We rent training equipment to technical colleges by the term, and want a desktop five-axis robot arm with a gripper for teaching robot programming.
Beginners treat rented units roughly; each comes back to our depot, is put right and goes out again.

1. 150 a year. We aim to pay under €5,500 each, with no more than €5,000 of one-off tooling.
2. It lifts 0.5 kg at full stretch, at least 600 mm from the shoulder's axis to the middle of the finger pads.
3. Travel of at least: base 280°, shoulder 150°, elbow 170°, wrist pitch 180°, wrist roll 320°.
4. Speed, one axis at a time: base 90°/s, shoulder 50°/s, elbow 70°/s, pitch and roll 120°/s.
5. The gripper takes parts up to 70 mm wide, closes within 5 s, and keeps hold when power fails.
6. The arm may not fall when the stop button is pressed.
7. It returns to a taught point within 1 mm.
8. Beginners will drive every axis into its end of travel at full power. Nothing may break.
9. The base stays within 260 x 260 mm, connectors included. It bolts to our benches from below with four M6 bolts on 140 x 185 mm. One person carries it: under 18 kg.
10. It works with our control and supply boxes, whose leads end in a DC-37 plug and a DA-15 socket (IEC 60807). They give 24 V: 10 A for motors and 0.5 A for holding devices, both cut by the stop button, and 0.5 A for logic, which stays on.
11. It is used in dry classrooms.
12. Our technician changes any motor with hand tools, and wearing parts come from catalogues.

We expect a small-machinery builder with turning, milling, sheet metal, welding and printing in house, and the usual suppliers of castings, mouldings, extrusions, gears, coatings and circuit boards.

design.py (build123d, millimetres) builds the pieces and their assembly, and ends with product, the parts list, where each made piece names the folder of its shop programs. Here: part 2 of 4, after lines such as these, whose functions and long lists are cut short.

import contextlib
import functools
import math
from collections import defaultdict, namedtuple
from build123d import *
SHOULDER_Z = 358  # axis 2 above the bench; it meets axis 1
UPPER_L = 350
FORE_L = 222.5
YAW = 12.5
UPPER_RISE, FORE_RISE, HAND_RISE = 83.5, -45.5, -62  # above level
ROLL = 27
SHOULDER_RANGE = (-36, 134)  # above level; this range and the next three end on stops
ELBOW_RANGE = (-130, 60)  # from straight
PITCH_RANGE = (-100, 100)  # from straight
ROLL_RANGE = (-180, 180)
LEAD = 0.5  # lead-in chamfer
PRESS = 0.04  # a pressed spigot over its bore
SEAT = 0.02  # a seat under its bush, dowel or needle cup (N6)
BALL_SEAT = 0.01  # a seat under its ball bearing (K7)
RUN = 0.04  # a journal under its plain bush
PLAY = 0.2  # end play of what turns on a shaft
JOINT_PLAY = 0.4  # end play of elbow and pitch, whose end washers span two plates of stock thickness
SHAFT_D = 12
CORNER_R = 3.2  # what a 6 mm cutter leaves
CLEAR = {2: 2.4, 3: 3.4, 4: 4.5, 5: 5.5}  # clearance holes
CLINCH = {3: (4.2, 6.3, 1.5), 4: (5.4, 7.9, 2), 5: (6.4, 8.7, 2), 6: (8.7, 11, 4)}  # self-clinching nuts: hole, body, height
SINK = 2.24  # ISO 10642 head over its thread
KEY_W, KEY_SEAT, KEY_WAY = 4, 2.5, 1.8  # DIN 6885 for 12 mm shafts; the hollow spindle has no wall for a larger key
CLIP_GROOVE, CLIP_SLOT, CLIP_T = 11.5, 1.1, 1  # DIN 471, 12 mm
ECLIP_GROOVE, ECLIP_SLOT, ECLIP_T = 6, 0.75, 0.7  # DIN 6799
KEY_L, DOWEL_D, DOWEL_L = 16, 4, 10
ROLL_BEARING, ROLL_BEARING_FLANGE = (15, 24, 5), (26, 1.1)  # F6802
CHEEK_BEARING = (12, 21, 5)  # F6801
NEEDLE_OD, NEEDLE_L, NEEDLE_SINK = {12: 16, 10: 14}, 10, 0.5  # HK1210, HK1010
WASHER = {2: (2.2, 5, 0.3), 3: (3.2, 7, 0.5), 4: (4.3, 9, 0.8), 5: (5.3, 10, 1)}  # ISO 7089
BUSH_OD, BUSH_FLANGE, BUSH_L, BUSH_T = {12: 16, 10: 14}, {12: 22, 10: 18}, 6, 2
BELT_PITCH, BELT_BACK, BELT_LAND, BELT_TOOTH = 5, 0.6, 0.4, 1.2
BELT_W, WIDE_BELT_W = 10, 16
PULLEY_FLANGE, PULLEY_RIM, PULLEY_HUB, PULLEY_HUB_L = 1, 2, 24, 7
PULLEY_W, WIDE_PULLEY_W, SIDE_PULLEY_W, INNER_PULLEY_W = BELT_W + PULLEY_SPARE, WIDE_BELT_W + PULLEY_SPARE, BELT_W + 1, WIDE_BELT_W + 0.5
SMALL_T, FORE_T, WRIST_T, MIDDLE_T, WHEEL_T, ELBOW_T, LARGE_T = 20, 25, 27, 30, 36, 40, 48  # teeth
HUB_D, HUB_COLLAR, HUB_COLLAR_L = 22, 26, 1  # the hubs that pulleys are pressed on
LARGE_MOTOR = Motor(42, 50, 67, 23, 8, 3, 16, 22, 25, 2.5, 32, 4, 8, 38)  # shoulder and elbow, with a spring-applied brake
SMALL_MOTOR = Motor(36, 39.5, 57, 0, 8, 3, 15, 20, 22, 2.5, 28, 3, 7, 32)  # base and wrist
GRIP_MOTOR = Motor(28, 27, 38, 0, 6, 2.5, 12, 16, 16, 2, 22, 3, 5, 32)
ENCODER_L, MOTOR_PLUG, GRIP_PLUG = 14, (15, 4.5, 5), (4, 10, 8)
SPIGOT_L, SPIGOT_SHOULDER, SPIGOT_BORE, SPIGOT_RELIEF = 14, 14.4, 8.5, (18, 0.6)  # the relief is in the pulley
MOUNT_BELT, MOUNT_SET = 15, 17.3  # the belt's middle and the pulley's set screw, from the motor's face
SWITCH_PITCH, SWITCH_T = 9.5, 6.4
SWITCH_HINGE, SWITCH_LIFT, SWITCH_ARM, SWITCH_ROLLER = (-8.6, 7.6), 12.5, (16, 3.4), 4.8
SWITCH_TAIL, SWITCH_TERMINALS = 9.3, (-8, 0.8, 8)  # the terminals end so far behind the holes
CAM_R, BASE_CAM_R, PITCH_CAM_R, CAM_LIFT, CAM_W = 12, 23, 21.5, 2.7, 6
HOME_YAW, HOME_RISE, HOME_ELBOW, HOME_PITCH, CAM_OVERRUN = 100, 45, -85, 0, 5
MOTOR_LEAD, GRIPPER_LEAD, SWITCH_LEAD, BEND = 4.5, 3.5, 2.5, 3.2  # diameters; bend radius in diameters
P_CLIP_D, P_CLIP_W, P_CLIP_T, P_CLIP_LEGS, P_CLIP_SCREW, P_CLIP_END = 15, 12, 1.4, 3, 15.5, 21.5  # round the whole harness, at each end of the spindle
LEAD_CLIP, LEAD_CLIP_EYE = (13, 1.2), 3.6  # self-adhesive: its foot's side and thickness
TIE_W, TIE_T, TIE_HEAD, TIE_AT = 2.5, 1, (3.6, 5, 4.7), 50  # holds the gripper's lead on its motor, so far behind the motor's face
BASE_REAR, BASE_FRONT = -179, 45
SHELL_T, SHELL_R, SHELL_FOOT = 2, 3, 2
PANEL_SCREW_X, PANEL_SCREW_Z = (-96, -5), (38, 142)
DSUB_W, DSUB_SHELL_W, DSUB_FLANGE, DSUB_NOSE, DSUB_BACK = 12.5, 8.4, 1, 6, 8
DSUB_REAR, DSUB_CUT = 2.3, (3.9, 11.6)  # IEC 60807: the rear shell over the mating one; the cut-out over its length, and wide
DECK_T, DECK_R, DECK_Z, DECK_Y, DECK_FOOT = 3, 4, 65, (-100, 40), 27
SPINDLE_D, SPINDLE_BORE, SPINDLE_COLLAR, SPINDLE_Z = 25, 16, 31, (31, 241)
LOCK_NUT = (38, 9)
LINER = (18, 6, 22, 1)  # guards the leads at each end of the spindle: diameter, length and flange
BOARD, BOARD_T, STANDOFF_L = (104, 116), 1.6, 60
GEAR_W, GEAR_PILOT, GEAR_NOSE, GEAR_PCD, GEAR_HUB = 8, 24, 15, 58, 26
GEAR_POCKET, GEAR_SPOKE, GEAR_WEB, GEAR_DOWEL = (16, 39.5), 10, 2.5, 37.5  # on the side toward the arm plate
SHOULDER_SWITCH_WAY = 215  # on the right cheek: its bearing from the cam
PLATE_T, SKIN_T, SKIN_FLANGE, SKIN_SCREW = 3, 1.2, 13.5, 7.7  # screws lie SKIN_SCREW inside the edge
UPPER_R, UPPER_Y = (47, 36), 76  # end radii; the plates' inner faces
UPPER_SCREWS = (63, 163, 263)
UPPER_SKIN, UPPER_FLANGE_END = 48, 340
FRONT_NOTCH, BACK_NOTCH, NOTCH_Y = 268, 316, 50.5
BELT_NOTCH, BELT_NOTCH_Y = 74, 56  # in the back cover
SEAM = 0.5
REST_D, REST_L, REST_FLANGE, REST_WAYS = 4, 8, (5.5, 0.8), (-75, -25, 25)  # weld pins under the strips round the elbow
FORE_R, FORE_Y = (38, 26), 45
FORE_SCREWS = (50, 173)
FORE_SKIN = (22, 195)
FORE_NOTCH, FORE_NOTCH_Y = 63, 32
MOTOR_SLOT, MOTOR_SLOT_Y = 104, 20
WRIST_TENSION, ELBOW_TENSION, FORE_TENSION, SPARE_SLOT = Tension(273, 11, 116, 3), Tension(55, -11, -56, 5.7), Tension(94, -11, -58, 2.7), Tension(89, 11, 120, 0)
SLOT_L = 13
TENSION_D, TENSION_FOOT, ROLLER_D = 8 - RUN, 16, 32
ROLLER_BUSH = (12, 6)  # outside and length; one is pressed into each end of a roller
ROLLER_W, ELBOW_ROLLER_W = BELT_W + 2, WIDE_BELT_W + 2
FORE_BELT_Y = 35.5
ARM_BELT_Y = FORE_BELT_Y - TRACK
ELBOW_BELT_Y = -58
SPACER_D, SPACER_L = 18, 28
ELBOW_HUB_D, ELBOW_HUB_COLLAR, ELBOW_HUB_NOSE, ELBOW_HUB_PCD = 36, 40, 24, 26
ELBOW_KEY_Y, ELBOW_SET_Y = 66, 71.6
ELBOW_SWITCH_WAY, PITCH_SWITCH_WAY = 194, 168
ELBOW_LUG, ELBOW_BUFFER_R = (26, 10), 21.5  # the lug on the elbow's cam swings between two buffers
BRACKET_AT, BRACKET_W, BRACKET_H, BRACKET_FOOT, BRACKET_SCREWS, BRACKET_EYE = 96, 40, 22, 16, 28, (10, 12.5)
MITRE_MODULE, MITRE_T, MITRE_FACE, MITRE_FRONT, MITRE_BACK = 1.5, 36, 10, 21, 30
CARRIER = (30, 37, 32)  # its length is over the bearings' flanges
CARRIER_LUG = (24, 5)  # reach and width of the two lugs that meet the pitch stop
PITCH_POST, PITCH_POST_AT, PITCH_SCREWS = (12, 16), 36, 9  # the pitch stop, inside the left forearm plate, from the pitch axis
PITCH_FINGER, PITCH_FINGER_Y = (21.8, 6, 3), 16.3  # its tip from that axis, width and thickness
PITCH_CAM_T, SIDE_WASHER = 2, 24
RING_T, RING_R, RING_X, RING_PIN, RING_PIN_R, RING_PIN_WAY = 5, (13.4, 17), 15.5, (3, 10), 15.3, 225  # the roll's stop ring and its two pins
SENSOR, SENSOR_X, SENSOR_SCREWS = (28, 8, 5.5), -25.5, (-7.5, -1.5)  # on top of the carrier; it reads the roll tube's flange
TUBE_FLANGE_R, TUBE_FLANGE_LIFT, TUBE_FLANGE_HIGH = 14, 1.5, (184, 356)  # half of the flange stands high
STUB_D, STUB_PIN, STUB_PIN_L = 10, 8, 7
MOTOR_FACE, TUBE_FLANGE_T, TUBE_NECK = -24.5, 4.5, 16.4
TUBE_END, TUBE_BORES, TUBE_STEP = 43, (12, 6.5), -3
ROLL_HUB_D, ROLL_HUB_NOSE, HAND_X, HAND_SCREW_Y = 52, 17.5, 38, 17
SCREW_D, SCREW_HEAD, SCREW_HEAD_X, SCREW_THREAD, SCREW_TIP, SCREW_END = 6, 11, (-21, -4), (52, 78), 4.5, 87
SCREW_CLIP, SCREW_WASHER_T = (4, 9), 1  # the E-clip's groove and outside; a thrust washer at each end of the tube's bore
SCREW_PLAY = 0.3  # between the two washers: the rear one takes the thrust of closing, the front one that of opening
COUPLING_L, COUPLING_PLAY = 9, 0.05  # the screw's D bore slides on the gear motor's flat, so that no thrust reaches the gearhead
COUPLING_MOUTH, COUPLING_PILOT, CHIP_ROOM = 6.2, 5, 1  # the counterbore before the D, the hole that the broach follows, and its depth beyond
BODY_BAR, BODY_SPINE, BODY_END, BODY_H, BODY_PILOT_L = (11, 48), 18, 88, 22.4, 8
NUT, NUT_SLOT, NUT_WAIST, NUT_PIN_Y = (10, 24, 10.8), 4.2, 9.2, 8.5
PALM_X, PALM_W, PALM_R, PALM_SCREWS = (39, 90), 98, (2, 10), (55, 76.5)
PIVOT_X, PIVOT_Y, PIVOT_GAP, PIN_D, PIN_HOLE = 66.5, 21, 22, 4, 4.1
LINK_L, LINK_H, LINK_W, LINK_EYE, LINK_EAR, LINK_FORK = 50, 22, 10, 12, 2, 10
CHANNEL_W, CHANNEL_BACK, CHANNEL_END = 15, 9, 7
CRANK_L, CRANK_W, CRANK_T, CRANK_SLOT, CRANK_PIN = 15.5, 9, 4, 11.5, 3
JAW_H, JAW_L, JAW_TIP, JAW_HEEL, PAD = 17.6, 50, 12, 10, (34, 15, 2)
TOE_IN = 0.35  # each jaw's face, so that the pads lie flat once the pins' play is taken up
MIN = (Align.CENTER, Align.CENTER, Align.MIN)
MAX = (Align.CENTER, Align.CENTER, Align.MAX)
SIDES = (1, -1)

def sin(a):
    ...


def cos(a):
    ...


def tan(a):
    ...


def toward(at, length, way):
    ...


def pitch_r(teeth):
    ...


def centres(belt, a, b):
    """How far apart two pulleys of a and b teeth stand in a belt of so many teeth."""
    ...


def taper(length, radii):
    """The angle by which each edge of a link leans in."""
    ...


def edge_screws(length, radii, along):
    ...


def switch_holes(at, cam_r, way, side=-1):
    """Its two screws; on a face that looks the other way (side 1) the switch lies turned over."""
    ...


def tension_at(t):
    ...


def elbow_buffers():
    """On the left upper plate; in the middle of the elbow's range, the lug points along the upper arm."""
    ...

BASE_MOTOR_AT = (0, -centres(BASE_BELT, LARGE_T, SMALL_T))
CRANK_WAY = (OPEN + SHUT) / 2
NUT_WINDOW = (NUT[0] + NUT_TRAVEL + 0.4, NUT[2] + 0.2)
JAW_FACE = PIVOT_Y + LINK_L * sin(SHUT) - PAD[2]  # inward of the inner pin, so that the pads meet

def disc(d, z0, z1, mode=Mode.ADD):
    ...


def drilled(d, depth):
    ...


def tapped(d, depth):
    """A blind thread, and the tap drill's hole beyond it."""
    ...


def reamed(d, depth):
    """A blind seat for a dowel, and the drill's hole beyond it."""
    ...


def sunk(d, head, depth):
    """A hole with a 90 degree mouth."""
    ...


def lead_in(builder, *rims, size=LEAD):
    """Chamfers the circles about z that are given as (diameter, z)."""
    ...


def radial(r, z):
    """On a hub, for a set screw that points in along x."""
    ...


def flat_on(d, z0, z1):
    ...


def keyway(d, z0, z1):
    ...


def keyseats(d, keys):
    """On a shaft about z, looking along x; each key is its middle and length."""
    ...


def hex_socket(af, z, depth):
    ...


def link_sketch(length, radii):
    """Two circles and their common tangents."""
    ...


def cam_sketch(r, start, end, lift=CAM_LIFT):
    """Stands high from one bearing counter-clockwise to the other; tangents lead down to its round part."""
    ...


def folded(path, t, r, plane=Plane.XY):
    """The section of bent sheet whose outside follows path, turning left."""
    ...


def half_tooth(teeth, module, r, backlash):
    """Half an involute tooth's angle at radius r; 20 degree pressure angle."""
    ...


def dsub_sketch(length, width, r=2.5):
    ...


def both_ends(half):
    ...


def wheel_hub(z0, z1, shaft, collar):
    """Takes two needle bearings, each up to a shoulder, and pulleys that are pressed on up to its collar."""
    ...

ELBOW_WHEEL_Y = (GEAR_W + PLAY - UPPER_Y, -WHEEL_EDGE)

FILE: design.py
def make_elbow_wheel_hub():
    collar = ELBOW_BELT_Y + WIDE_PULLEY_W / 2
    return wheel_hub(*ELBOW_WHEEL_Y, SHAFT_D, (collar, collar + HUB_COLLAR_L))


def bush_like(d, length, bore):
    with BuildPart() as sleeve:
        disc(d, 0, length)
        disc(bore, 0, length, Mode.SUBTRACT)
        lead_in(sleeve, *[(rim, z) for rim in (d, bore) for z in (0, length)])
    return sleeve.part


def make_shaft_spacer():
    return bush_like(SPACER_D, SPACER_L, SHAFT_D + 0.1)


def make_home_cam():
    """The shoulder's; its set screw looks along x, to the arm's front."""
    roller = lambda rise: rise - 90 - SHOULDER_SWITCH_WAY
    with BuildPart() as cam:
        extrude(cam_sketch(CAM_R, roller(SHOULDER_RANGE[0] - 8 * CAM_OVERRUN), roller(HOME_RISE)), CAM_W)
        with Locations((0, 0, CAM_W)):
            sunk(SHAFT_D, SHAFT_D + 2 * LEAD, CAM_W)
        with Locations(radial(CAM_R + CAM_LIFT, CAM_W / 2)):
            drilled(3, CAM_R + CAM_LIFT)
    return cam.part


# ---- Upper arm and forearm
def slots(*each):
    with BuildSketch() as cut:
        for x, y, way, _ in each:
            with Locations(Location((*toward((x, y), SLOT_L / 2 - 1, way), 0), (0, 0, way))):
                SlotCenterToCenter(SLOT_L, CLEAR[4])
    return cut.sketch


def upper_plate(side):
    """z runs to the robot's right."""
    outside = lambda at: Location((*at, PLATE_T * (side < 0)), (180 * (side > 0), 0, 0))
    with BuildPart() as plate:
        with BuildSketch():
            add(link_sketch(UPPER_L, UPPER_R))
            add(slots(WRIST_TENSION, ELBOW_TENSION), mode=Mode.SUBTRACT)
            with Locations(*edge_screws(UPPER_L, UPPER_R, UPPER_SCREWS)):
                Circle(CLEAR[3] / 2, mode=Mode.SUBTRACT)
            with Locations(*switch_holes((UPPER_L, 0), CAM_R, ELBOW_SWITCH_WAY)):  # both plates have them; the switch goes on the left one
                Circle(2 / 2, mode=Mode.SUBTRACT)
            with Locations((GEAR_DOWEL, 0)):
                Circle((DOWEL_D - SEAT) / 2, mode=Mode.SUBTRACT)
        extrude(amount=PLATE_T)
        with Locations(outside((0, 0))):
            drilled(GEAR_PILOT, PLATE_T)
            with PolarLocations(GEAR_PCD / 2, 4):
                sunk(CLEAR[3], SINK * 3, PLATE_T)
        with Locations(outside((UPPER_L, 0))):
            sunk(BUSH_OD[SHAFT_D] - SEAT, BUSH_OD[SHAFT_D] + 0.6, PLATE_T)
        if side > 0:
            with Locations(*[outside(at) for at in elbow_buffers()]):
                sunk(CLEAR[4], SINK * 4, PLATE_T)
    return plate.part


def make_left_upper_plate():
    return upper_plate(1)


def make_right_upper_plate():
    return upper_plate(-1)


def skin_channel(x0, x1, half, screws):
    """A cover's web on z = 0, with flanges that hang down inside the plates and take clinch nuts."""
    with BuildPart() as channel:
        extrude(folded([(half, -SKIN_FLANGE), (half, 0), (-half, 0), (-half, -SKIN_FLANGE)], SKIN_T, SKIN_T, Plane.YZ.offset(x0)), x1 - x0, dir=(1, 0, 0))
        with Locations(*[Location((x, s * half, -SKIN_SCREW), (-90 * s, 0, 0)) for s in SIDES for x in screws]):
            drilled(CLINCH[3][0], SKIN_T)
    return channel.part


def notch(x0, x1, half):
    with BuildSketch() as cut:
        with Locations(((x0 + x1) / 2, 0)):
            RectangleRounded(abs(x1 - x0), 2 * half, 3)
    extrude(cut.sketch, -SKIN_T, mode=Mode.SUBTRACT)


UPPER_EDGE = UPPER_L * cos(taper(UPPER_L, UPPER_R))
STRIP_Y = UPPER_Y - 2 * SEAM  # clear of the weld pins' flanges
FLANGE_RELIEF = (2, 3.2)  # along and across, where a flange ends
WRAP = 180 - 2 * taper(UPPER_L, UPPER_R)


def upper_skin(end, notch_from):
    """Runs on past its flanges as two strips, one on each side of the forearm."""
    with BuildPart() as skin:
        add(skin_channel(UPPER_SKIN, UPPER_FLANGE_END, UPPER_Y, UPPER_SCREWS))
        with BuildSketch() as web:
            with Locations((UPPER_FLANGE_END, 0)):
                Rectangle(end - UPPER_FLANGE_END, 2 * STRIP_Y, align=(Align.MIN, Align.CENTER))
                with GridLocations(0, 2 * UPPER_Y, 1, 2):
                    Rectangle(FLANGE_RELIEF[0], 2 * FLANGE_RELIEF[1], align=(Align.MIN, Align.CENTER), mode=Mode.SUBTRACT)
        extrude(amount=-SKIN_T)
        notch(notch_from, end + 10, NOTCH_Y)
    return skin.part


def make_upper_front_cover():
    return upper_skin(UPPER_EDGE - SEAM, FRONT_NOTCH)


def make_upper_back_cover():
    with BuildPart() as cover:
        add(upper_skin(UPPER_EDGE, BACK_NOTCH))
        notch(UPPER_SKIN - 10, BELT_NOTCH, BELT_NOTCH_Y)
        with BuildSketch(Plane.YZ.offset(UPPER_EDGE)):
            with Locations(*[(s * (STRIP_Y + NOTCH_Y) / 2, -SKIN_T / 2) for s in SIDES]):
                Rectangle(STRIP_Y - NOTCH_Y, SKIN_T)
        revolve(axis=Axis((UPPER_EDGE, 0, -UPPER_R[1]), (0, 1, 0)), revolution_arc=WRAP)  # the strips wrap round the elbow
    return cover.part


def fore_plate(side):
    """z runs to the robot's right."""
    face = lambda at, way: Location((*at, PLATE_T * (way < 0)), (180 * (way > 0), 0, 0))
    with BuildPart() as plate:
        with BuildSketch():
            add(link_sketch(FORE_L, FORE_R))
            add(slots(FORE_TENSION, SPARE_SLOT), mode=Mode.SUBTRACT)
            with Locations(*edge_screws(FORE_L, FORE_R, FORE_SCREWS)):
                Circle(CLEAR[3] / 2, mode=Mode.SUBTRACT)
            if side > 0:
                with Locations((FORE_L - PITCH_POST_AT, 0)), GridLocations(0, PITCH_SCREWS, 1, 2):
                    Circle(CLEAR[3] / 2, mode=Mode.SUBTRACT)
            else:
                with Locations(*switch_holes((FORE_L, 0), PITCH_CAM_R, PITCH_SWITCH_WAY, 1)):
                    Circle(2 / 2, mode=Mode.SUBTRACT)
        extrude(amount=PLATE_T)
        with Locations(face((FORE_L, 0), side)):
            sunk(BUSH_OD[STUB_D] - SEAT, BUSH_OD[STUB_D] + 0.6, PLATE_T)
        with Locations(face(edge_screws(FORE_L, FORE_R, FORE_SCREWS[:1])[1], side)):  # the bottom cover's screw at the elbow lies flush
            sunk(CLEAR[3], SINK * 3, PLATE_T)
        with Locations(face((0, 0), -side)):
            sunk(SHAFT_D, SHAFT_D + 0.6, PLATE_T)
            if side < 0:
                with PolarLocations(ELBOW_HUB_PCD / 2, 4, 45):
                    sunk(CLEAR[3], SINK * 3, PLATE_T)
    return plate.part


def make_left_forearm_plate():
    return fore_plate(1)


def make_right_forearm_plate():
    return fore_plate(-1)


BRACKET_SCREW_X = BRACKET_AT - BRACKET_FOOT + 6


def make_forearm_cover():
    with BuildPart() as cover:
        add(skin_channel(*FORE_SKIN, FORE_Y, FORE_SCREWS))
        notch(FORE_SKIN[0] - 10, FORE_NOTCH, FORE_NOTCH_Y)  # the upper arm's belts pass here
        notch(MOTOR_SLOT, FORE_SKIN[1] + 10, MOTOR_SLOT_Y)  # the gripper motor swings through here
        with Locations((BRACKET_SCREW_X, 0, 0)), GridLocations(0, BRACKET_SCREWS, 1, 2):
            drilled(CLINCH[3][0], SKIN_T)
    return cover.part


def bracket_outline():
    return [(BRACKET_AT - BRACKET_FOOT, 0), (BRACKET_AT, 0), (BRACKET_AT, BRACKET_H)]


def make_cable_bracket():
    with BuildPart() as bracket:
        extrude(folded(bracket_outline(), SKIN_T, SKIN_T, Plane.XZ), BRACKET_W / 2, both=True)
        fillet(bracket.edges().filter_by(Axis.X).group_by(Axis.Z)[-1], 8)
        with Locations((BRACKET_SCREW_X, 0, SKIN_T)), GridLocations(0, BRACKET_SCREWS, 1, 2):
            drilled(CLEAR[3], SKIN_T)
        with Locations(radial(BRACKET_AT, BRACKET_EYE[1])):
            drilled(BRACKET_EYE[0], SKIN_T)
    return bracket.part


def clip_places(belts, width):
    """The inner faces of the E-clips beside each roller, and the way that each lies from there."""
    return [(y + s * (width / 2 + PLAY / 2), s) for y in belts for s in SIDES]


def tension_shaft(half, belts, width):
    with BuildPart() as shaft:
        disc(TENSION_D, -half, half)
        lead_in(shaft, (TENSION_D, -half), (TENSION_D, half), size=0.3)
        for z, s in clip_places(belts, width):
            disc(TENSION_D, z, z + s * ECLIP_SLOT, Mode.SUBTRACT)
            disc(ECLIP_GROOVE, z, z + s * ECLIP_SLOT)
        with Locations(*both_ends(half)):
            tapped(4, 8)
    return shaft.part


def make_wrist_tension_shaft():
    return tension_shaft(UPPER_Y, (ARM_BELT_Y, -ARM_BELT_Y), ROLLER_W)


STUB_SHOULDER = UPPER_Y + ELBOW_BELT_Y - (ELBOW_ROLLER_W + PLAY) / 2
STUB_GROOVE = STUB_SHOULDER + ELBOW_ROLLER_W + PLAY


def make_elbow_tension_shaft():
    """Stands on its plate, z = 0, and ends short of the wrist's belts. Its twin on the left plate guides the leads."""
    end = STUB_GROOVE + ECLIP_SLOT + 1.5
    with BuildPart() as shaft:
        disc(TENSION_FOOT, 0, STUB_SHOULDER)
        disc(TENSION_D, 0, end)
        lead_in(shaft, (TENSION_D, end), (TENSION_FOOT, 0), size=0.3)
        disc(TENSION_D, STUB_GROOVE, STUB_GROOVE + ECLIP_SLOT, Mode.SUBTRACT)
        disc(ECLIP_GROOVE, STUB_GROOVE, STUB_GROOVE + ECLIP_SLOT)
        with Locations(Rot(180, 0, 0)):
            tapped(4, 8)
    return shaft.part


def make_forearm_tension_shaft():
    return tension_shaft(FORE_Y, (FORE_BELT_Y, -FORE_BELT_Y), ROLLER_W)


def make_wrist_roller():
    return bush_like(ROLLER_D, ROLLER_W, ROLLER_BUSH[0] - SEAT)


def make_elbow_roller():
    return bush_like(ROLLER_D, ELBOW_ROLLER_W, ROLLER_BUSH[0] - SEAT)


ELBOW_END = UPPER_Y + PLATE_T + BUSH_T + JOINT_PLAY / 2
ELBOW_INSIDE = UPPER_Y + PLATE_T + BUSH_T - BUSH_L - PLAY  # hub and cam end here, at the bushes


def make_elbow_shaft():
    with BuildPart() as shaft:
        disc(SHAFT_D - RUN, -ELBOW_END, ELBOW_END)
        lead_in(shaft, (SHAFT_D - RUN, -ELBOW_END), (SHAFT_D - RUN, ELBOW_END))
        keyseats(SHAFT_D, [(s * ELBOW_KEY_Y, KEY_L) for s in SIDES])
        with Locations(*both_ends(ELBOW_END)):
            tapped(5, 10)
    return shaft.part


ELBOW_HUB_L = ELBOW_INSIDE - FORE_Y - PLATE_T
ELBOW_HUB_SEAT = WIDE_PULLEY_W / 2 - ELBOW_BELT_Y - FORE_Y - PLATE_T


def make_elbow_hub():
    """z = 0 lies on the forearm plate. The pulley's seat is knurled."""
    with BuildPart() as hub:
        disc(ELBOW_HUB_D + PRESS, 0, ELBOW_HUB_SEAT)
        disc(ELBOW_HUB_COLLAR, ELBOW_HUB_SEAT, ELBOW_HUB_SEAT + HUB_COLLAR_L)
        disc(ELBOW_HUB_NOSE, 0, ELBOW_HUB_L)
        disc(SHAFT_D, 0, ELBOW_HUB_L, Mode.SUBTRACT)
        lead_in(hub, (ELBOW_HUB_D + PRESS, 0), (SHAFT_D, 0), (SHAFT_D, ELBOW_HUB_L))
        with Locations(Rot(180, 0, 0)), PolarLocations(ELBOW_HUB_PCD / 2, 4, 45):
            tapped(3, 9)
        keyway(SHAFT_D, 0, ELBOW_HUB_L)
        with Locations(radial(ELBOW_HUB_NOSE / 2, ELBOW_SET_Y - FORE_Y - PLATE_T)):
            drilled(4, ELBOW_HUB_NOSE / 2)
    return hub.part


ELBOW_CAM_SET = ELBOW_HUB_L / 2


def make_elbow_cam():
    """z = 0 looks to the left upper plate, and its boss reaches to the forearm. It works the elbow's switch, and its lug meets the buffers."""
    lug = -sum(ELBOW_RANGE) / 2
    with BuildPart() as cam:
        with BuildSketch() as plan:
            add(cam_sketch(CAM_R, lug - 30, ELBOW_SWITCH_WAY - HOME_ELBOW))
            with Locations(Rot(0, 0, lug)):
                RectangleRounded(*ELBOW_LUG, 2, align=(Align.MIN, Align.CENTER))
            fillet([v for v in plan.vertices() if abs(abs(v.center().rotate(Axis.Z, -lug).Y) - ELBOW_LUG[1] / 2) < 0.01 and v.center().length < ELBOW_BUFFER_R], 4.5)
        extrude(amount=CAM_W)
        disc(ELBOW_HUB_NOSE - 1, 0, ELBOW_HUB_L)
        with Locations((0, 0, ELBOW_HUB_L)):
            sunk(SHAFT_D, SHAFT_D + 2 * LEAD, ELBOW_HUB_L)
        keyway(SHAFT_D, 0, ELBOW_HUB_L)
        with Locations(radial(ELBOW_HUB_NOSE / 2, ELBOW_CAM_SET)):
            drilled(4, ELBOW_HUB_NOSE / 2)
    return cam.part


# ---- Wrist
CARRIER_HALF = CARRIER[0] / 2 - ROLL_BEARING_FLANGE[1]
LUG_BACK = PITCH_FINGER[1] / 2 / sin(PITCH_RANGE[1]) - CARRIER_LUG[0] / tan(PITCH_RANGE[1])  # its corner meets the finger at the end of the range
RING_PIN_AT = toward((0, 0), RING_PIN_R, RING_PIN_WAY)
RING_PIN_GAP = 0.6  # the two pins pass each other by so much
RING_PIN_ENDS = [RING_X + (RING_T + s * RING_PIN_GAP) / 2 for s in (-1, 1)]


def make_wrist_carrier():
    """z is the roll axis, y the pitch axis; its top looks along -x."""
    seat, half = ROLL_BEARING[1] - BALL_SEAT, CARRIER_HALF
    with BuildPart() as carrier:
        with BuildSketch():
            RectangleRounded(CARRIER[2], CARRIER[1], 3)
        extrude(amount=half, both=True)
        with BuildSketch(Plane.XY.offset(LUG_BACK)) as lugs:
            RectangleRounded(CARRIER[2], CARRIER[1], 3)
            with Locations((0, CARRIER[1] / 2)):
                Rectangle(2 * CARRIER_LUG[0], CARRIER_LUG[1], align=(Align.CENTER, Align.MAX))
            fillet([v for v in lugs.vertices() if abs(abs(v.X) - CARRIER[2] / 2) < 0.01 and v.Y > 0], 4.5)
        extrude(amount=half - LUG_BACK)
        with Locations(*both_ends(half)):
            sunk(seat, seat + 0.6, half)
        with Locations(*[Location((0, s * CARRIER[1] / 2, 0), (-90 * s, 0, 0)) for s in SIDES]):
            sunk(STUB_PIN, STUB_PIN + 0.6, CARRIER[1] / 2)
        with Locations((*RING_PIN_AT, half)):
            reamed(RING_PIN[0], half - RING_PIN_ENDS[0] + RING_PIN[1] + 0.8)
        with Locations(*[Rot(0, 0, 180) * radial(CARRIER[2] / 2, z) for z in SENSOR_SCREWS]):
            drilled(2, CARRIER[2] / 2)
    return carrier.part


PITCH_STOP_L = FORE_Y - PITCH_FINGER_Y


def make_pitch_stop():
    """Stands on the forearm plate, z = 0, inside the belt; its finger reaches along x, past the side gear, to the carrier's lugs."""
    tip = PITCH_POST_AT - PITCH_FINGER[0]
    with BuildPart() as stop:
        with BuildSketch():
            RectangleRounded(*PITCH_POST, 2)
        extrude(amount=PITCH_STOP_L)
        with BuildSketch(Plane.XY.offset(PITCH_STOP_L)):
            Rectangle(tip, PITCH_FINGER[1], align=(Align.MIN, Align.CENTER))
        extrude(amount=-PITCH_FINGER[2])
        fillet(stop.edges().filter_by(Axis.Z).filter_by(lambda e: abs(e.center().X - PITCH_POST[0] / 2) < 0.01 and abs(abs(e.center().Y) - PITCH_FINGER[1] / 2) < 0.01), 2.2)
        with Locations(Rot(180, 0, 0)), GridLocations(0, PITCH_SCREWS, 1, 2):
            tapped(3, 8)
    return stop.part


def make_pitch_cam():
    """Pressed on a side gear's hub, where it is the belt's outer flange. With the roll at home, the right one tells the pitch."""
    roller = lambda pitch: PITCH_SWITCH_WAY - pitch - 180 / MITRE_T
    with BuildPart() as cam:
        with BuildSketch():
            add(cam_sketch(PITCH_CAM_R, roller(PITCH_RANGE[1] + CAM_OVERRUN), roller(HOME_PITCH)))
            Circle(HUB_D / 2, mode=Mode.SUBTRACT)
        extrude(amount=PITCH_CAM_T)
    return cam.part


def make_roll_ring():
    """Rides loose between a pin in the carrier and one in the crown gear. Each pin has half a turn in its gap, so the hand stops after one whole turn."""
    gap = ROLL_RANGE[1] / 2 + math.degrees(math.asin(RING_PIN[0] / 2 / RING_PIN_R))
    with BuildPart() as ring:
        with BuildSketch():
            with BuildLine():
                tab = ThreePointArc(*[toward((0, 0), RING_R[1], RING_PIN_WAY + way) for way in (gap, 180, -gap)])
                Polyline(tab @ 1, (0, 0), tab @ 0)
            make_face()
            Circle(RING_R[0])
            Circle((ROLL_HUB_NOSE + 0.3) / 2, mode=Mode.SUBTRACT)
        extrude(amount=RING_T)
    return ring.part


STUB_END = FORE_Y + PLATE_T + BUSH_T + JOINT_PLAY / 2


def make_wrist_stub():
    root = CARRIER[1] / 2
    with BuildPart() as stub:
        disc(STUB_D - RUN, root, STUB_END)
        disc(STUB_PIN + PRESS, root - STUB_PIN_L, root)
        lead_in(stub, (STUB_D - RUN, STUB_END), (STUB_PIN + PRESS, root - STUB_PIN_L))
        with Locations((0, 0, STUB_END)):
            tapped(4, 9)
    return stub.part


SIDE_HUB_Y = (CARRIER[1] / 2 + PLAY / 2, FORE_Y + PLATE_T + BUSH_T - BUSH_L - PLAY / 2)


def make_side_gear_hub():
    return wheel_hub(*SIDE_HUB_Y, STUB_D, (MITRE_BACK + SIDE_PULLEY_W + PITCH_CAM_T, SIDE_HUB_Y[1]))


ROLL_SET_X = (MITRE_BACK + HAND_X) / 2


def make_roll_tube():
    motor, d = GRIP_MOTOR, ROLL_BEARING[0]
    with BuildPart() as tube:
        with BuildSketch(Plane.XY.offset(MOTOR_FACE)):
            add(cam_sketch(TUBE_FLANGE_R, *TUBE_FLANGE_HIGH, TUBE_FLANGE_LIFT))
        extrude(amount=TUBE_FLANGE_T)
        disc(TUBE_NECK, MOTOR_FACE, -CARRIER[0] / 2)
        disc(d, MOTOR_FACE, TUBE_END)
        disc(motor.boss + 0.1, MOTOR_FACE, MOTOR_FACE + motor.boss_h + 0.2, Mode.SUBTRACT)
        disc(TUBE_BORES[0], MOTOR_FACE, TUBE_STEP, Mode.SUBTRACT)
        disc(TUBE_BORES[1], MOTOR_FACE, TUBE_END, Mode.SUBTRACT)
        lead_in(tube, (d, TUBE_END), (motor.boss + 0.1, MOTOR_FACE))
        flat_on(d, ROLL_SET_X - 4, ROLL_SET_X + 4)
        with Locations((0, 0, MOTOR_FACE + TUBE_FLANGE_T)), PolarLocations(motor.pcd / 2, 4, 45):
            drilled(CLEAR[motor.thread], TUBE_FLANGE_T)
    return tube.part


def make_roll_hub():
    """The mitre gear's seat is knurled."""
    d = ROLL_BEARING[0]
    with BuildPart() as hub:
        disc(ROLL_HUB_NOSE, CARRIER[0] / 2, HAND_X)
        disc(HUB_D + PRESS, MITRE_FRONT, HAND_X)
        disc(ROLL_HUB_D, MITRE_BACK, HAND_X)
        disc(d, 0, HAND_X, Mode.SUBTRACT)
        lead_in(hub, (HUB_D + PRESS, MITRE_FRONT), (ROLL_HUB_D, HAND_X), (d, HAND_X))
        lead_in(hub, (d, CARRIER[0] / 2), size=0.3)
        with Locations((0, 0, HAND_X)), GridLocations(0, 2 * HAND_SCREW_Y, 1, 2):
            drilled(4, HAND_X - MITRE_BACK)
        with Locations(radial(ROLL_HUB_D / 2, ROLL_SET_X)):
            drilled(4, ROLL_HUB_D / 2)
    return hub.part


# ---- Gripper
COUPLING_END = MOTOR_FACE + GRIP_MOTOR.shaft_l + 1
COUPLING_START = COUPLING_END - COUPLING_L
SCREW_CLIP_X = TUBE_END + SCREW_PLAY + SCREW_WASHER_T


def coupling_sketch():
    with BuildSketch() as bore:
        Circle((GRIP_MOTOR.shaft + COUPLING_PLAY) / 2)
        with Locations((GRIP_MOTOR.flat + COUPLING_PLAY / 2, 0)):
            Rectangle(GRIP_MOTOR.shaft, GRIP_MOTOR.shaft, align=(Align.MIN, Align.CENTER), mode=Mode.SUBTRACT)
    return bore.sketch


def make_lead_screw():
    start = (SCREW_D - SCREW_TIP + RUN) / 2  # the thread begins with a chamfer down to the journal
    with BuildPart() as screw:
        disc(SCREW_HEAD, *SCREW_HEAD_X)
        disc(SCREW_D, SCREW_HEAD_X[1], SCREW_THREAD[1] - start)
        with Locations((0, 0, SCREW_THREAD[1])):
            Cone(SCREW_D / 2, SCREW_D / 2 - start, start, align=MAX)
        disc(SCREW_TIP - RUN, SCREW_THREAD[1], SCREW_END)
        disc(SCREW_D, SCREW_CLIP_X, SCREW_CLIP_X + ECLIP_SLOT, Mode.SUBTRACT)
        disc(SCREW_CLIP[0], SCREW_CLIP_X, SCREW_CLIP_X + ECLIP_SLOT)
        disc(COUPLING_MOUTH, SCREW_HEAD_X[0], COUPLING_START, Mode.SUBTRACT)
        with Locations((0, 0, COUPLING_START)):
            Cone(COUPLING_MOUTH / 2, 0, COUPLING_MOUTH / 2 * tan(31), align=MIN, mode=Mode.SUBTRACT)  # the drill's point leads the shaft in
        disc(COUPLING_PILOT, COUPLING_START, COUPLING_END + CHIP_ROOM, Mode.SUBTRACT)
        with BuildSketch(Plane.XY.offset(COUPLING_START)):
            add(coupling_sketch())
        extrude(amount=COUPLING_L, mode=Mode.SUBTRACT)
        lead_in(screw, (COUPLING_MOUTH, SCREW_HEAD_X[0]), (SCREW_TIP - RUN, SCREW_END))
        with Locations((0, 0, SCREW_END)):
            Cone(0, 0.8, 0.8, align=MAX, mode=Mode.SUBTRACT)  # for the tailstock
    return screw.part


def make_gripper_nut():
    with BuildPart() as nut:
        with BuildSketch(Plane.XZ):
            RectangleRounded(NUT[0], NUT[2], CORNER_R)
        extrude(amount=NUT[1] / 2, both=True)
        with GridLocations(0, NUT_WAIST + NUT[1], 1, 2):
            Box(NUT[0], NUT[1], NUT_SLOT, mode=Mode.SUBTRACT)
        with Locations(radial(NUT[0] / 2, 0)):
            drilled(SCREW_D, NUT[0])
        with Locations((0, 0, NUT[2] / 2)), GridLocations(0, 2 * NUT_PIN_Y, 1, 2):
            drilled(CRANK_PIN - SEAT, NUT[2])
    return nut.part


def make_gripper_body():
    with BuildPart() as body:
        with BuildSketch() as plan:
            with Locations((HAND_X, 0)):
                Rectangle(*BODY_BAR, align=(Align.MIN, Align.CENTER))
                Rectangle(BODY_END - HAND_X, BODY_SPINE, align=(Align.MIN, Align.CENTER))
            fillet([v for v in plan.vertices() if abs(v.X - HAND_X - BODY_BAR[0]) < 0.1 and abs(v.Y) < BODY_SPINE], 4.5)
        extrude(amount=BODY_H / 2, both=True)
        with BuildSketch(Plane.XZ):
            with Locations((PIVOT_X, 0)):
                RectangleRounded(*NUT_WINDOW, CORNER_R)
        extrude(amount=BODY_SPINE, both=True, mode=Mode.SUBTRACT)
        with Locations(Location((HAND_X, 0, 0), (0, -90, 0))):
            sunk(ROLL_BEARING[0], ROLL_BEARING[0] + 2 * LEAD, BODY_PILOT_L)  # pilots on the roll tube
            drilled(TUBE_BORES[1], PIVOT_X - HAND_X)
            with GridLocations(0, 2 * HAND_SCREW_Y, 1, 2):
                drilled(CLEAR[4], BODY_BAR[0])
        with Locations(radial(BODY_END, 0)):
            drilled(SCREW_TIP, BODY_END - PIVOT_X)
        with Locations(*[Pos(x, 0, 0) * end for x in PALM_SCREWS for end in both_ends(BODY_H / 2)]):
            drilled(3, BODY_H / 2)
    return body.part


def pivots():
    return [(PIVOT_X, s * y) for s in SIDES for y in (PIVOT_Y, PIVOT_Y + PIVOT_GAP)]


def make_gripper_plate():
    with BuildPart() as plate:
        with BuildSketch() as outline:
            with Locations((sum(PALM_X) / 2, 0)):
                Rectangle(PALM_X[1] - PALM_X[0], PALM_W)
            fillet(outline.vertices().group_by(Axis.X)[0], PALM_R[0])
            fillet(outline.vertices().group_by(Axis.X)[-1], PALM_R[1])
            with Locations(*pivots()):
                Circle((PIN_D - SEAT) / 2, mode=Mode.SUBTRACT)
        extrude(amount=PLATE_T)
        with Locations(*[(x, 0, PLATE_T) for x in PALM_SCREWS]):
            sunk(CLEAR[3], SINK * 3, PLATE_T)
    return plate.part


def make_inner_link():
    """Along x, with +y outward; its forked crank points inward, to the nut."""
    plan = link_sketch(LINK_L, (LINK_EYE / 2, LINK_W / 2))
    with BuildPart() as link:
        extrude(plan, LINK_H / 2, both=True)
        with BuildSketch() as crank:
            add(plan)
            with Locations(Rot(0, 0, -90 - CRANK_WAY)):
                Rectangle(CRANK_L, CRANK_W, align=(Align.MIN, Align.CENTER))
                with Locations((CRANK_L, 0)):
                    SlotCenterToCenter(2 * (CRANK_L - CRANK_SLOT), CRANK_PIN + 0.1, mode=Mode.SUBTRACT)
            fillet([v for v in crank.vertices() if v.Y < 0 and v.center().length < LINK_EYE / 2 + 1], CORNER_R)
        extrude(amount=CRANK_T / 2, both=True)
        with BuildSketch(Plane.XZ):
            with Locations((LINK_L, 0)):
                RectangleRounded(2 * LINK_FORK, LINK_H - 2 * LINK_EAR, CORNER_R)
        extrude(amount=LINK_W, both=True, mode=Mode.SUBTRACT)
        with Locations((0, 0, LINK_H / 2), (LINK_L, 0, LINK_H / 2)):
            drilled(PIN_HOLE, LINK_H)
    return link.part


def make_outer_link():
    """A length of channel, with its back outward."""
    with BuildPart() as link:
        with BuildSketch(Plane.YZ.offset(-CHANNEL_END)):
            with Locations((CHANNEL_BACK, 0)):
                Rectangle(CHANNEL_W, LINK_H, align=(Align.MAX, Align.CENTER))
            with Locations((CHANNEL_BACK - LINK_EAR, 0)):
                Rectangle(CHANNEL_W, LINK_H - 2 * LINK_EAR, align=(Align.MAX, Align.CENTER), mode=Mode.SUBTRACT)
        extrude(amount=LINK_L + 2 * CHANNEL_END)
        with Locations((0, 0, LINK_H / 2), (LINK_L, 0, LINK_H / 2)):
            drilled(PIN_HOLE, LINK_H)
    return link.part


def make_jaw():
    """The origin is its inner pin; +y is outward."""
    r = LINK_EYE / 2
    with BuildPart() as jaw:
        with BuildSketch() as plan:
            Polygon((-r, -r / 2), (JAW_HEEL, (JAW_L - JAW_HEEL) * tan(TOE_IN) - JAW_FACE), (JAW_L, -JAW_FACE), (JAW_L, JAW_TIP - JAW_FACE), (r, r / 2), (r, PIVOT_GAP), (-r, PIVOT_GAP), align=None)
            fillet([v for v in plan.vertices() if abs(abs(v.Y) - r / 2) < 0.01 and v.X < JAW_HEEL], 5)
            with Locations((0, PIVOT_GAP)):
                Circle(r)
        extrude(amount=JAW_H / 2, both=True)
        with Locations((0, 0, JAW_H / 2), (0, PIVOT_GAP, JAW_H / 2)):
            sunk(PIN_D - SEAT, PIN_D + 0.6, JAW_H)
    return jaw.part


def make_jaw_pad():
    with BuildPart() as pad:
        with BuildSketch():
            Rectangle(*PAD[:2])
        extrude(amount=PAD[2])
    return pad.part


# ---- Bought parts
HEX_KEY = {2: 1.5, 3: 2.5, 4: 3, 5: 4, 6: 5}


def shank(builder, d, length):
    disc(d, -length, 0)
    lead_in(builder, (d, -length), size=0.1 * d)

def make_cap_screw(d, length):
    with BuildPart() as screw:
        disc({2: 3.8, 3: 5.5, 4: 7, 6: 10}[d], 0, d)
        shank(screw, d, length)
        hex_socket(HEX_KEY[d], d, 0.6 * d)
    return screw.part


def make_button_screw(d, length):
    with BuildPart() as screw:
        with BuildSketch(Plane.XZ):
            with BuildLine():
                Polyline((0.4 * d, 0.55 * d), (0, 0.55 * d), (0, 0), (0.95 * d, 0), (0.95 * d, 0.1 * d))
                RadiusArc((0.95 * d, 0.1 * d), (0.4 * d, 0.55 * d), -d)
            make_face()
        revolve()
        shank(screw, d, length)
        hex_socket({3: 2, 4: 2.5, 5: 3}[d], 0.55 * d, 0.35 * d)
    return screw.part


def make_countersunk_screw(d, length):
    with BuildPart() as screw:
        Cone(d / 2, SINK * d / 2, (SINK - 1) * d / 2, align=MAX)
        shank(screw, d, length)
        hex_socket({3: 2, 4: 2.5}[d], 0, 0.4 * d)
    return screw.part


def make_hexagon_screw(d, length):
    flats, head = {4: (7, 2.8)}[d]
    with BuildPart() as screw:
        with BuildSketch():
            RegularPolygon(flats / 2, 6, major_radius=False)
        extrude(amount=head)
        shank(screw, d, length)
    return screw.part


def make_set_screw(d, length):
    with BuildPart() as screw:
        shank(screw, d, length)
        hex_socket(d / 2, 0, 0.4 * length)
    return screw.part


def make_ring(bore, d, t):
    with BuildPart() as ring:
        disc(d, 0, t)
        disc(bore, 0, t, Mode.SUBTRACT)
    return ring.part


def make_clinch_nut(d):
    hole, body, height = CLINCH[d]
    with BuildPart() as nut:
        disc(body, 0, height)
        disc(hole, -0.9, 0)
        disc(d, -0.9, height, Mode.SUBTRACT)
    return nut.part


def make_dowel(d, length):
    with BuildPart() as pin:
        disc(d, 0, length)
        lead_in(pin, (d, 0), (d, length), size=0.1 * d)
    return pin.part


def make_key(length):
    with BuildPart() as key:
        with BuildSketch():
            SlotOverall(length, KEY_W)
        extrude(amount=KEY_W)
    return key.part


def make_lock_nut():
    with BuildPart() as nut:
        disc(LOCK_NUT[0], 0, LOCK_NUT[1])
        disc(SPINDLE_D, 0, LOCK_NUT[1], Mode.SUBTRACT)
        lead_in(nut, (LOCK_NUT[0], LOCK_NUT[1]), size=2)
        with PolarLocations(LOCK_NUT[0] / 2, 4):
            Box(4, 5, 3 * LOCK_NUT[1], mode=Mode.SUBTRACT)
        with Locations(Rot(0, 0, 45) * radial(LOCK_NUT[0] / 2, LOCK_NUT[1] / 2 - 1)):
            drilled(2.5, 2)  # its locking screw is drawn as a socket
    return nut.part


def make_circlip():
    r = CLIP_GROOVE / 2
    with BuildPart() as clip:
        with BuildSketch():
            with Locations((0, 0.35)):
                Circle(r + 1.45)
            with Locations((-3.3, -6), (3.3, -6)):
                Circle(2)
            Circle(r, mode=Mode.SUBTRACT)
            Rectangle(3.3, 2 * r, align=(Align.CENTER, Align.MAX), mode=Mode.SUBTRACT)
            with Locations((-3.5, -6.3), (3.5, -6.3)):
                Circle(0.85, mode=Mode.SUBTRACT)
        extrude(amount=CLIP_T)
    return clip.part


def make_e_clip(groove, outside):
    with BuildPart() as clip:
        add(make_ring(groove, outside, ECLIP_T))
        Box(groove * 2, 0.85 * groove, 3 * ECLIP_T, align=(Align.MAX, Align.CENTER, Align.CENTER), mode=Mode.SUBTRACT)
    return clip.part


def race(bearing):
    return bearing[0] + 0.32 * (bearing[1] - bearing[0])


def make_inner_ring(bearing):
    with BuildPart() as ring:
        add(make_ring(bearing[0], race(bearing), bearing[2]))
        lead_in(ring, (bearing[0], 0), (bearing[0], bearing[2]), size=0.3)
    return ring.part


def make_outer_ring(bearing, flange=None):
    _, d, width = bearing
    with BuildPart() as ring:
        add(make_ring(race(bearing) + 0.1, d, width))
        with Locations(*[Pos(0, 0, width / 2) * end for end in both_ends(width / 2)]):
            drilled(d - 0.3 * (d - bearing[0]), 0.3)  # the seals lie below the faces
        lead_in(ring, (d, 0), size=0.3) if flange else lead_in(ring, (d, 0), (d, width), size=0.3)
        if flange:
            with Locations((0, 0, width - flange[1])):
                add(make_ring(d, *flange))
    return ring.part


def make_needle_bearing(d):
    with BuildPart() as bearing:
        add(make_ring(d + 0.03, NEEDLE_OD[d], NEEDLE_L))  # cup and needles as one ring
        lead_in(bearing, (NEEDLE_OD[d], 0), (NEEDLE_OD[d], NEEDLE_L), size=0.4)
    return bearing.part


def make_flanged_bush(d):
    with BuildPart() as bush:
        disc(BUSH_FLANGE[d], 0, BUSH_T)
        disc(BUSH_OD[d], BUSH_T - BUSH_L, 0)
        disc(d, -BUSH_L, BUSH_L, Mode.SUBTRACT)
        lead_in(bush, (BUSH_OD[d], BUSH_T - BUSH_L), (d, BUSH_T - BUSH_L), (BUSH_FLANGE[d], BUSH_T), size=0.3)
    return bush.part


Pulley = namedtuple("Pulley", "teeth bore width flanges")
# Every belt has one pulley without a flange on the side from which it slides into the belt
PULLEYS = {
    "Pulley 20T bore 8": Pulley(SMALL_T, SMALL_MOTOR.shaft, PULLEY_W, 2),
    "Wide pulley 20T bore 8": Pulley(SMALL_T, LARGE_MOTOR.shaft, WIDE_PULLEY_W, 2),
    "Pulley 48T bore 25": Pulley(LARGE_T, SPINDLE_D, PULLEY_W, 1),
    "Wide pulley 48T bore 12": Pulley(LARGE_T, SHAFT_D, WIDE_PULLEY_W, 0),
    "Pulley 40T bore 12": Pulley(ELBOW_T, SHAFT_D, PULLEY_W, 0),
    "Pulley 30T bore 12": Pulley(MIDDLE_T, SHAFT_D, PULLEY_W, 0),
    "Wide pulley 20T bore 12": Pulley(SMALL_T, SHAFT_D, WIDE_PULLEY_W, 2),
    "Wide pulley 48T bore 22": Pulley(LARGE_T, HUB_D, INNER_PULLEY_W, 0),
    "Wide pulley 36T bore 22": Pulley(WHEEL_T, HUB_D, WIDE_PULLEY_W, 2),
    "Wide pulley 40T bore 36": Pulley(ELBOW_T, ELBOW_HUB_D, WIDE_PULLEY_W, 0),
    "Pulley 20T bore 12": Pulley(SMALL_T, SHAFT_D, PULLEY_W, 0),
    "Pulley 27T bore 22": Pulley(WRIST_T, HUB_D, PULLEY_W, 2),
    "Idler pulley 27T": Pulley(WRIST_T, HUB_D, PULLEY_W, 0),
    "Idler pulley 25T": Pulley(FORE_T, HUB_D, PULLEY_W, 0),
    "Side pulley 25T": Pulley(FORE_T, HUB_D, SIDE_PULLEY_W, 0),
}


def tip_r(teeth):
    return pitch_r(teeth) - BELT_LAND - 0.02


@functools.cache
def make_pulley(teeth, bore, width, flanges):
    """The toothed part lies from z = 0 to width."""
    r, face = tip_r(teeth), width / 2 - MOUNT_BELT
    with BuildPart() as pulley:
        with BuildSketch():
            Circle(r)
            with PolarLocations(r, teeth):
                Polygon((0.3, 1.7), (-1.9, 0.9), (-1.9, -0.9), (0.3, -1.7), align=None, mode=Mode.SUBTRACT)
        extrude(amount=width)
        for z in (0, width - PULLEY_FLANGE)[:flanges]:
            disc(2 * (pitch_r(teeth) + PULLEY_RIM), z, z + PULLEY_FLANGE)
        if bore == SHAFT_D:
            disc(PULLEY_HUB, -PULLEY_HUB_L, 0)
            with Locations(radial(PULLEY_HUB / 2, -PULLEY_HUB_L / 2)):
                drilled(4, PULLEY_HUB / 2)
        disc(bore, -PULLEY_HUB_L, width, Mode.SUBTRACT)
        if bore < SHAFT_D:  # on a motor: a D-bore, and the seat of the mount's bearing
            with Locations((SMALL_MOTOR.flat, 0, 0)):
                Box(bore / 2, bore, width, align=(Align.MIN, Align.CENTER, Align.MIN))
            disc(CHEEK_BEARING[1] - BALL_SEAT, 0, face + SPIGOT_L, Mode.SUBTRACT)
            disc(SPIGOT_RELIEF[0], 0, face + SPIGOT_L + SPIGOT_RELIEF[1], Mode.SUBTRACT)
            lead_in(pulley, (CHEEK_BEARING[1] - BALL_SEAT, 0), size=0.3)
            with Locations(radial(r, face + MOUNT_SET)):
                drilled(4, r)
        else:
            lead_in(pulley, (bore, 0), (bore, width))
        if bore in (SHAFT_D, SPINDLE_D):
            keyway(bore, -PULLEY_HUB_L, width)
    return pulley.part


def make_belt(wheels, width=BELT_W):
    """Lies counter-clockwise round wheels (x, y, pitch radius; negative for a roller on its back), about z = 0. Teeth are drawn on the free runs only."""
    pairs = list(zip(wheels, wheels[1:] + wheels[:1]))
    ways = [math.degrees(math.atan2(b[1] - a[1], b[0] - a[0]) - math.acos((a[2] - b[2]) / math.dist(a[:2], b[:2]))) for a, b in pairs]

    def loop(h, toothed):
        with BuildSketch() as inside:
            with BuildLine():
                for (a, b), way, then in zip(pairs, ways, ways[1:] + ways[:1]):
                    start, end = toward(a, a[2] + h, way), toward(b, b[2] + h, way)
                    ends = [math.sqrt(2 * max(w[2], 0) * BELT_TOOTH) + 1 for w in (a, b)]
                    count = int((math.dist(start, end) - sum(ends)) / BELT_PITCH) * toothed
                    tooth = ((1.2, 0), (1.6, BELT_TOOTH), (3.4, BELT_TOOTH), (3.8, 0))
                    Polyline(start, *[toward(toward(start, ends[0] + k * BELT_PITCH + u, way + 90), -v, way) for k in range(count) for u, v in tooth], end)
                    ThreePointArc(end, toward(b, b[2] + h, way + ((then - way) % 360 - 360 * (b[2] < 0)) / 2), toward(b, b[2] + h, then))
            make_face()
        return inside.sketch

    with BuildPart() as belt:
        extrude(loop(BELT_BACK, False), width / 2, both=True)
        extrude(loop(-BELT_LAND, True), width, both=True, mode=Mode.SUBTRACT)
    return belt.part


def make_short_belt(belt, a, b, width=BELT_W):
    return make_belt([(0, 0, pitch_r(a)), (centres(belt, a, b), 0, pitch_r(b))], width)


def make_outer_belt(drive):
    return make_short_belt(drive.belt, drive.teeth, SMALL_T, drive.width)


def make_link_belt(length, a, b, tension, width=BELT_W):
    ends, roller = [(0, 0, pitch_r(a)), (length, 0, pitch_r(b))], (*tension_at(tension), -ROLLER_D / 2 - BELT_BACK - 0.02)
    return make_belt([*ends, roller] if tension.y > 0 else [ends[0], roller, ends[1]], width)


def make_mitre_gear():
    """The cones' apex is the origin; a tooth lies on x."""
    m, cone = MITRE_MODULE, MITRE_MODULE * MITRE_T / 2 / sin(45)
    small = 1 - MITRE_FACE / cone
    at = lambda h, f=1: (f * (cone + h) * sin(45), f * (cone - h) * cos(45))  # h above the pitch cone, at the large end
    half = lambda h: (cone + h) * tan(180 / (MITRE_T / cos(45)) - half_tooth(MITRE_T / cos(45), m, cone + h, 0.12))
    flank = [(half(h), h) for h in (-1.2 * m, -0.5 * m, 0, 0.5 * m, 1.2 * m)]
    gap = lambda f: Face(Wire.make_polygon([(at(h, f)[0], f * w, at(h, f)[1]) for w, h in flank + [(-w, h) for w, h in flank[::-1]]]))
    cutter = Solid.make_loft([gap(f).outer_wire() for f in (small - 0.05, 1.03)], ruled=True)
    with BuildPart() as gear:
        with BuildSketch(Plane.XZ):
            Polygon((HUB_D / 2, MITRE_FRONT), (at(-2 * m, small)[0] - 1, MITRE_FRONT), at(-2 * m, small), at(m, small), at(m), (2 * cone * sin(45) - MITRE_BACK, MITRE_BACK), (HUB_D / 2, MITRE_BACK), align=None)
        revolve()
        lead_in(gear, (HUB_D, MITRE_FRONT), (HUB_D, MITRE_BACK))
        with PolarLocations(0, MITRE_T, 180 / MITRE_T):
            add(cutter, mode=Mode.SUBTRACT)
        with Locations((*RING_PIN_AT, MITRE_BACK)):
            drilled(RING_PIN[0] - SEAT, MITRE_BACK)
    return gear.part


def make_gearhead(m):
    with BuildPart() as box:
        disc(m.d, -m.gears, 0)
        lead_in(box, (m.d, 0), (m.d, -m.gears), size=0.4)
        disc(m.boss, 0, m.boss_h)
        disc(m.shaft + 0.2, -m.deep, m.boss_h, Mode.SUBTRACT)
        with PolarLocations(m.pcd / 2, 4, 45):
            drilled(m.thread, m.deep)
    return box.part


def motor_plug(m):
    """Where the lead leaves its plug: sideways on the encoder's end, or forward along the gripper motor's can."""
    if m == GRIP_MOTOR:
        return Pos(0.1 - (m.d + GRIPPER_LEAD) / 2, 0, GRIP_PLUG[2] - m.gears - m.can)
    return Location((0, -0.2 * m.d, -m.gears - m.can - m.brake - ENCODER_L - MOTOR_PLUG[1] / 2), (90, 0, 0))


def make_motor_can(m):
    end = -m.gears - m.can - m.brake
    with BuildPart() as can:
        disc(m.d - 0.2, -m.gears - m.can, -m.gears)
        if m.brake:
            disc(m.d - 2, end, -m.gears - m.can)
        disc(m.encoder, end - ENCODER_L, end)
        lead_in(can, (m.encoder, end - ENCODER_L), size=1)
        with Locations(motor_plug(m)):
            Box(*(GRIP_PLUG if m == GRIP_MOTOR else MOTOR_PLUG), align=MAX)
    return can.part


def make_motor_shaft(m):
    with BuildPart() as shaft:
        disc(m.shaft, -m.deep, m.shaft_l)
        lead_in(shaft, (m.shaft, m.shaft_l), size=0.4)
        with Locations((m.flat, 0, m.shaft_l)):
            Box(m.shaft, m.shaft, m.flat_l, align=(Align.MIN, Align.CENTER, Align.MAX), mode=Mode.SUBTRACT)
    return shaft.part


def make_switch_case():
    with BuildPart() as case:
        with Locations((0, 2.2, 0)):
            Box(19.8, 10.2, SWITCH_T, align=MIN)
        with Locations(*[(x, -SWITCH_TAIL, SWITCH_T / 2) for x in SWITCH_TERMINALS]):
            Box(0.5, 7, 3.2, align=(Align.CENTER, Align.MIN, Align.CENTER))  # solder terminals
        with Locations((0, 0, SWITCH_T)), GridLocations(SWITCH_PITCH, 0, 2, 1):
            drilled(2.35, SWITCH_T)
        with Locations((*SWITCH_HINGE, SWITCH_T / 2)):
            Cylinder(0.65, 3.8, mode=Mode.SUBTRACT)
        with Locations((-2.5, 5.9, SWITCH_T / 2)):
            Box(2.9, 2.8, 2.1, mode=Mode.SUBTRACT)  # the plunger's guide
    return case.part


def make_switch_lever():
    with BuildPart() as lever:
        with Locations(Location((*SWITCH_HINGE, SWITCH_T / 2), (0, 0, SWITCH_LIFT))):
            Cylinder(0.6, 3.6)
            Box(SWITCH_ARM[0], 0.3, 3.6, align=(Align.MIN, Align.CENTER, Align.CENTER))
            with Locations(*[(SWITCH_ARM[0], 2, s * 1.65) for s in SIDES]):
                Box(2, 4.3, 0.3)
            with Locations(SWITCH_ARM):
                Cylinder(SWITCH_ROLLER / 2, 3)
        with Locations(Location((-2.5, 7.6, SWITCH_T / 2), (90, 0, 0))):
            Cylinder(1, 2.6)  # the plunger
    return lever.part


def make_roll_sensor():
    """Lies on z = 0, and looks down from its end at x = SENSOR_X."""
    with BuildPart() as sensor:
        with Locations((SENSOR_X, 0, 0)):
            Box(*SENSOR, align=(Align.MIN, Align.CENTER, Align.MIN))
        fillet(sensor.edges().filter_by(Axis.Z), 1)
        with Locations(*[(x, 0, SENSOR[2]) for x in SENSOR_SCREWS]):
            drilled(CLEAR[2], SENSOR[2])
    return sensor.part


def make_dsub(plug):
    with BuildPart() as dsub:
        with BuildSketch():
            RectangleRounded(DSUB_W, plug.length, 1)
            with GridLocations(0, plug.screws, 1, 2):
                Circle(3.1 / 2, mode=Mode.SUBTRACT)
        extrude(amount=DSUB_FLANGE)
        extrude(dsub_sketch(plug.shell, DSUB_SHELL_W + 0.8), DSUB_FLANGE + DSUB_NOSE)
        extrude(dsub_sketch(plug.shell + DSUB_REAR, DSUB_SHELL_W + DSUB_REAR), -DSUB_BACK)
        with BuildSketch(Plane.XY.offset(DSUB_FLANGE + DSUB_NOSE)):
            if plug.pins:
                add(dsub_sketch(plug.shell - 0.8, DSUB_SHELL_W))
            for row in (0, 1):
                with Locations(((row - 0.5) * 2.84, 0)), GridLocations(0, 2.77, 1, round(plug.shell / 2.77) - 2 + row):
                    Circle(0.5, mode=Mode.SUBTRACT if plug.pins else Mode.ADD)
        extrude(amount=-DSUB_NOSE, mode=Mode.SUBTRACT)
    return dsub.part


def make_hex_post(af, length, d, stud=0):
    with BuildPart() as post:
        with BuildSketch():
            RegularPolygon(af / 2, 6, major_radius=False)
        extrude(amount=length)
        if stud:
            disc(d, -stud, 0)
        else:
            disc(d, 0, 10, Mode.SUBTRACT)
        disc(d, length - min(10, length - 1), length, Mode.SUBTRACT)
    return post.part


def make_hex_nut(af, height, d):
    with BuildPart() as nut:
        with BuildSketch():
            RegularPolygon(af / 2, 6, major_radius=False)
            Circle(d / 2, mode=Mode.SUBTRACT)
        extrude(amount=height)
    return nut.part


def make_plug(length, width, height):
    """A keyed socket on the board with its plug in it, as one piece."""
    with BuildPart() as plug:
        Box(width, length, 3, align=MIN)
        Box(width - 1, length - 1, height, align=MIN)
        with Locations((width / 2 - 0.5, 0, 0)):
            Box(1, length / 3, 0.7 * height, align=MIN)  # the key and latch
    return plug.part


def make_grommet(hole, panel):
    with BuildPart() as grommet:
        disc(hole + 3, -panel - 1.5, 1.5)
        disc(hole + 3, -panel, 0, Mode.SUBTRACT)
        disc(hole, -panel, 0)
        disc(hole - 3, -panel - 1.5, 1.5, Mode.SUBTRACT)
    return grommet.part


def make_weld_pin(d, flange):
    with BuildPart() as pin:
        disc(flange, 0, REST_FLANGE[1])
        disc(d, 0, REST_L)
        lead_in(pin, (d, REST_L), size=0.3)
    return pin.part


def make_cable_tie():
    """Drawn closed round the gripper's motor and its lead, which lies at -x."""
    can, lead = GRIP_MOTOR.d / 2 - 0.1, GRIPPER_LEAD / 2
    with BuildPart() as tie:
        with BuildSketch():
            add(link_sketch(can + lead, (can + TIE_T, lead + TIE_T)), rotation=180)
            add(link_sketch(can + lead, (can, lead)), rotation=180, mode=Mode.SUBTRACT)
        extrude(amount=TIE_W / 2, both=True)
        with Locations((can + TIE_T / 2, 0, 0)):
            Box(*TIE_HEAD, align=(Align.MIN, Align.CENTER, Align.CENTER))
    return tie.part


def make_p_clip():
    """It lies on z = 0, closed; the harness runs along y, and the screw is at +x."""
    r = P_CLIP_D / 2 + P_CLIP_T
    with BuildPart() as clip:
        with BuildSketch(Plane.XZ):
            Rectangle(P_CLIP_END, P_CLIP_LEGS, align=(Align.MIN, Align.MIN))  # both legs as one
            with Locations((0, r)):
                Circle(r)
                Circle(P_CLIP_D / 2, mode=Mode.SUBTRACT)
        extrude(amount=P_CLIP_W / 2, both=True)
        fillet(clip.edges().filter_by(Axis.Z).group_by(Axis.X)[-1], 0.4 * P_CLIP_W)
        with Locations((P_CLIP_SCREW, 0, P_CLIP_LEGS)):
            drilled(WASHER[5][0], P_CLIP_LEGS)
    return clip.part


def make_lead_clip():
    """The lead runs along x."""
    side, t = LEAD_CLIP
    with BuildPart() as clip:
        Box(side, side, t, align=MIN)
        with BuildSketch(Plane.YZ):
            with Locations((0, t + LEAD_CLIP_EYE / 2)):
                Circle(LEAD_CLIP_EYE / 2 + t / 1.5)
                Circle(LEAD_CLIP_EYE / 2 - 0.02, mode=Mode.SUBTRACT)
                Rectangle(LEAD_CLIP_EYE / 2, side, align=(Align.CENTER, Align.MIN), mode=Mode.SUBTRACT)
        extrude(amount=side / 4, both=True)
    return clip.part


def make_cable_bush():
    with BuildPart() as bush:
        disc(LINER[0], -LINER[1], 0)
        disc(LINER[2], 0, LINER[3])
        disc(SPINDLE_BORE, -LINER[1], LINER[3], Mode.SUBTRACT)
        lead_in(bush, (SPINDLE_BORE, LINER[3]))
    return bush.part


# ---- Putting it together: the frames of the links, as the robot stands
TURRET = Rot(0, 0, YAW)
UPPER = TURRET * Pos(0, 0, SHOULDER_Z) * Rot(0, -UPPER_RISE, 0)
FORE = UPPER * Pos(UPPER_L, 0, 0) * Rot(0, UPPER_RISE - FORE_RISE, 0)
WRIST = FORE * Pos(FORE_L, 0, 0) * Rot(0, FORE_RISE - HAND_RISE, 0)
HAND = WRIST * Rot(ROLL, 0, 0)
WORLD, OVER, FORWARD = Location(), Rot(180, 0, 0), Rot(0, 90, 0)
PANEL = Location((0, BASE_REAR, 0), (90, 0, 0))
DRIVER_BOARD = PANEL * Pos(sum(PANEL_SCREW_X) / 2, sum(PANEL_SCREW_Z) / 2, -SHELL_T - STANDOFF_L - BOARD_T)
BASE_MOTOR = Pos(*BASE_MOTOR_AT, DECK_Z - DECK_T) * OVER * Rot(0, 0, 90)
NAMES = {1: "left", -1: "right"}
FAR = 250
NEAR, OUT, BACK, DOWN, LEFTWARD = (0, 0, FAR / 3), (0, 0, FAR), (0, 0, -FAR), (0, 0, -FAR), (0, FAR, 0)

places, bodies = defaultdict(list), defaultdict(list)
joins, joints, loops, couples, followers, stops, order = [], [], [], [], [], [], []
benches, motors, switches, wheels = [order], {}, {}, {}


def across(frame, at, y, side, turn=0):
    """At x, z and y of a link, with z to the left (1) or right (-1) and x raised by turn."""
    return frame * Location((at[0], y, at[1]), (-90 * side, 0, -side * turn))


SHOULDER_SHAFT = across(UPPER, (0, 0), 0, 1, -90)  # its flats look to the front
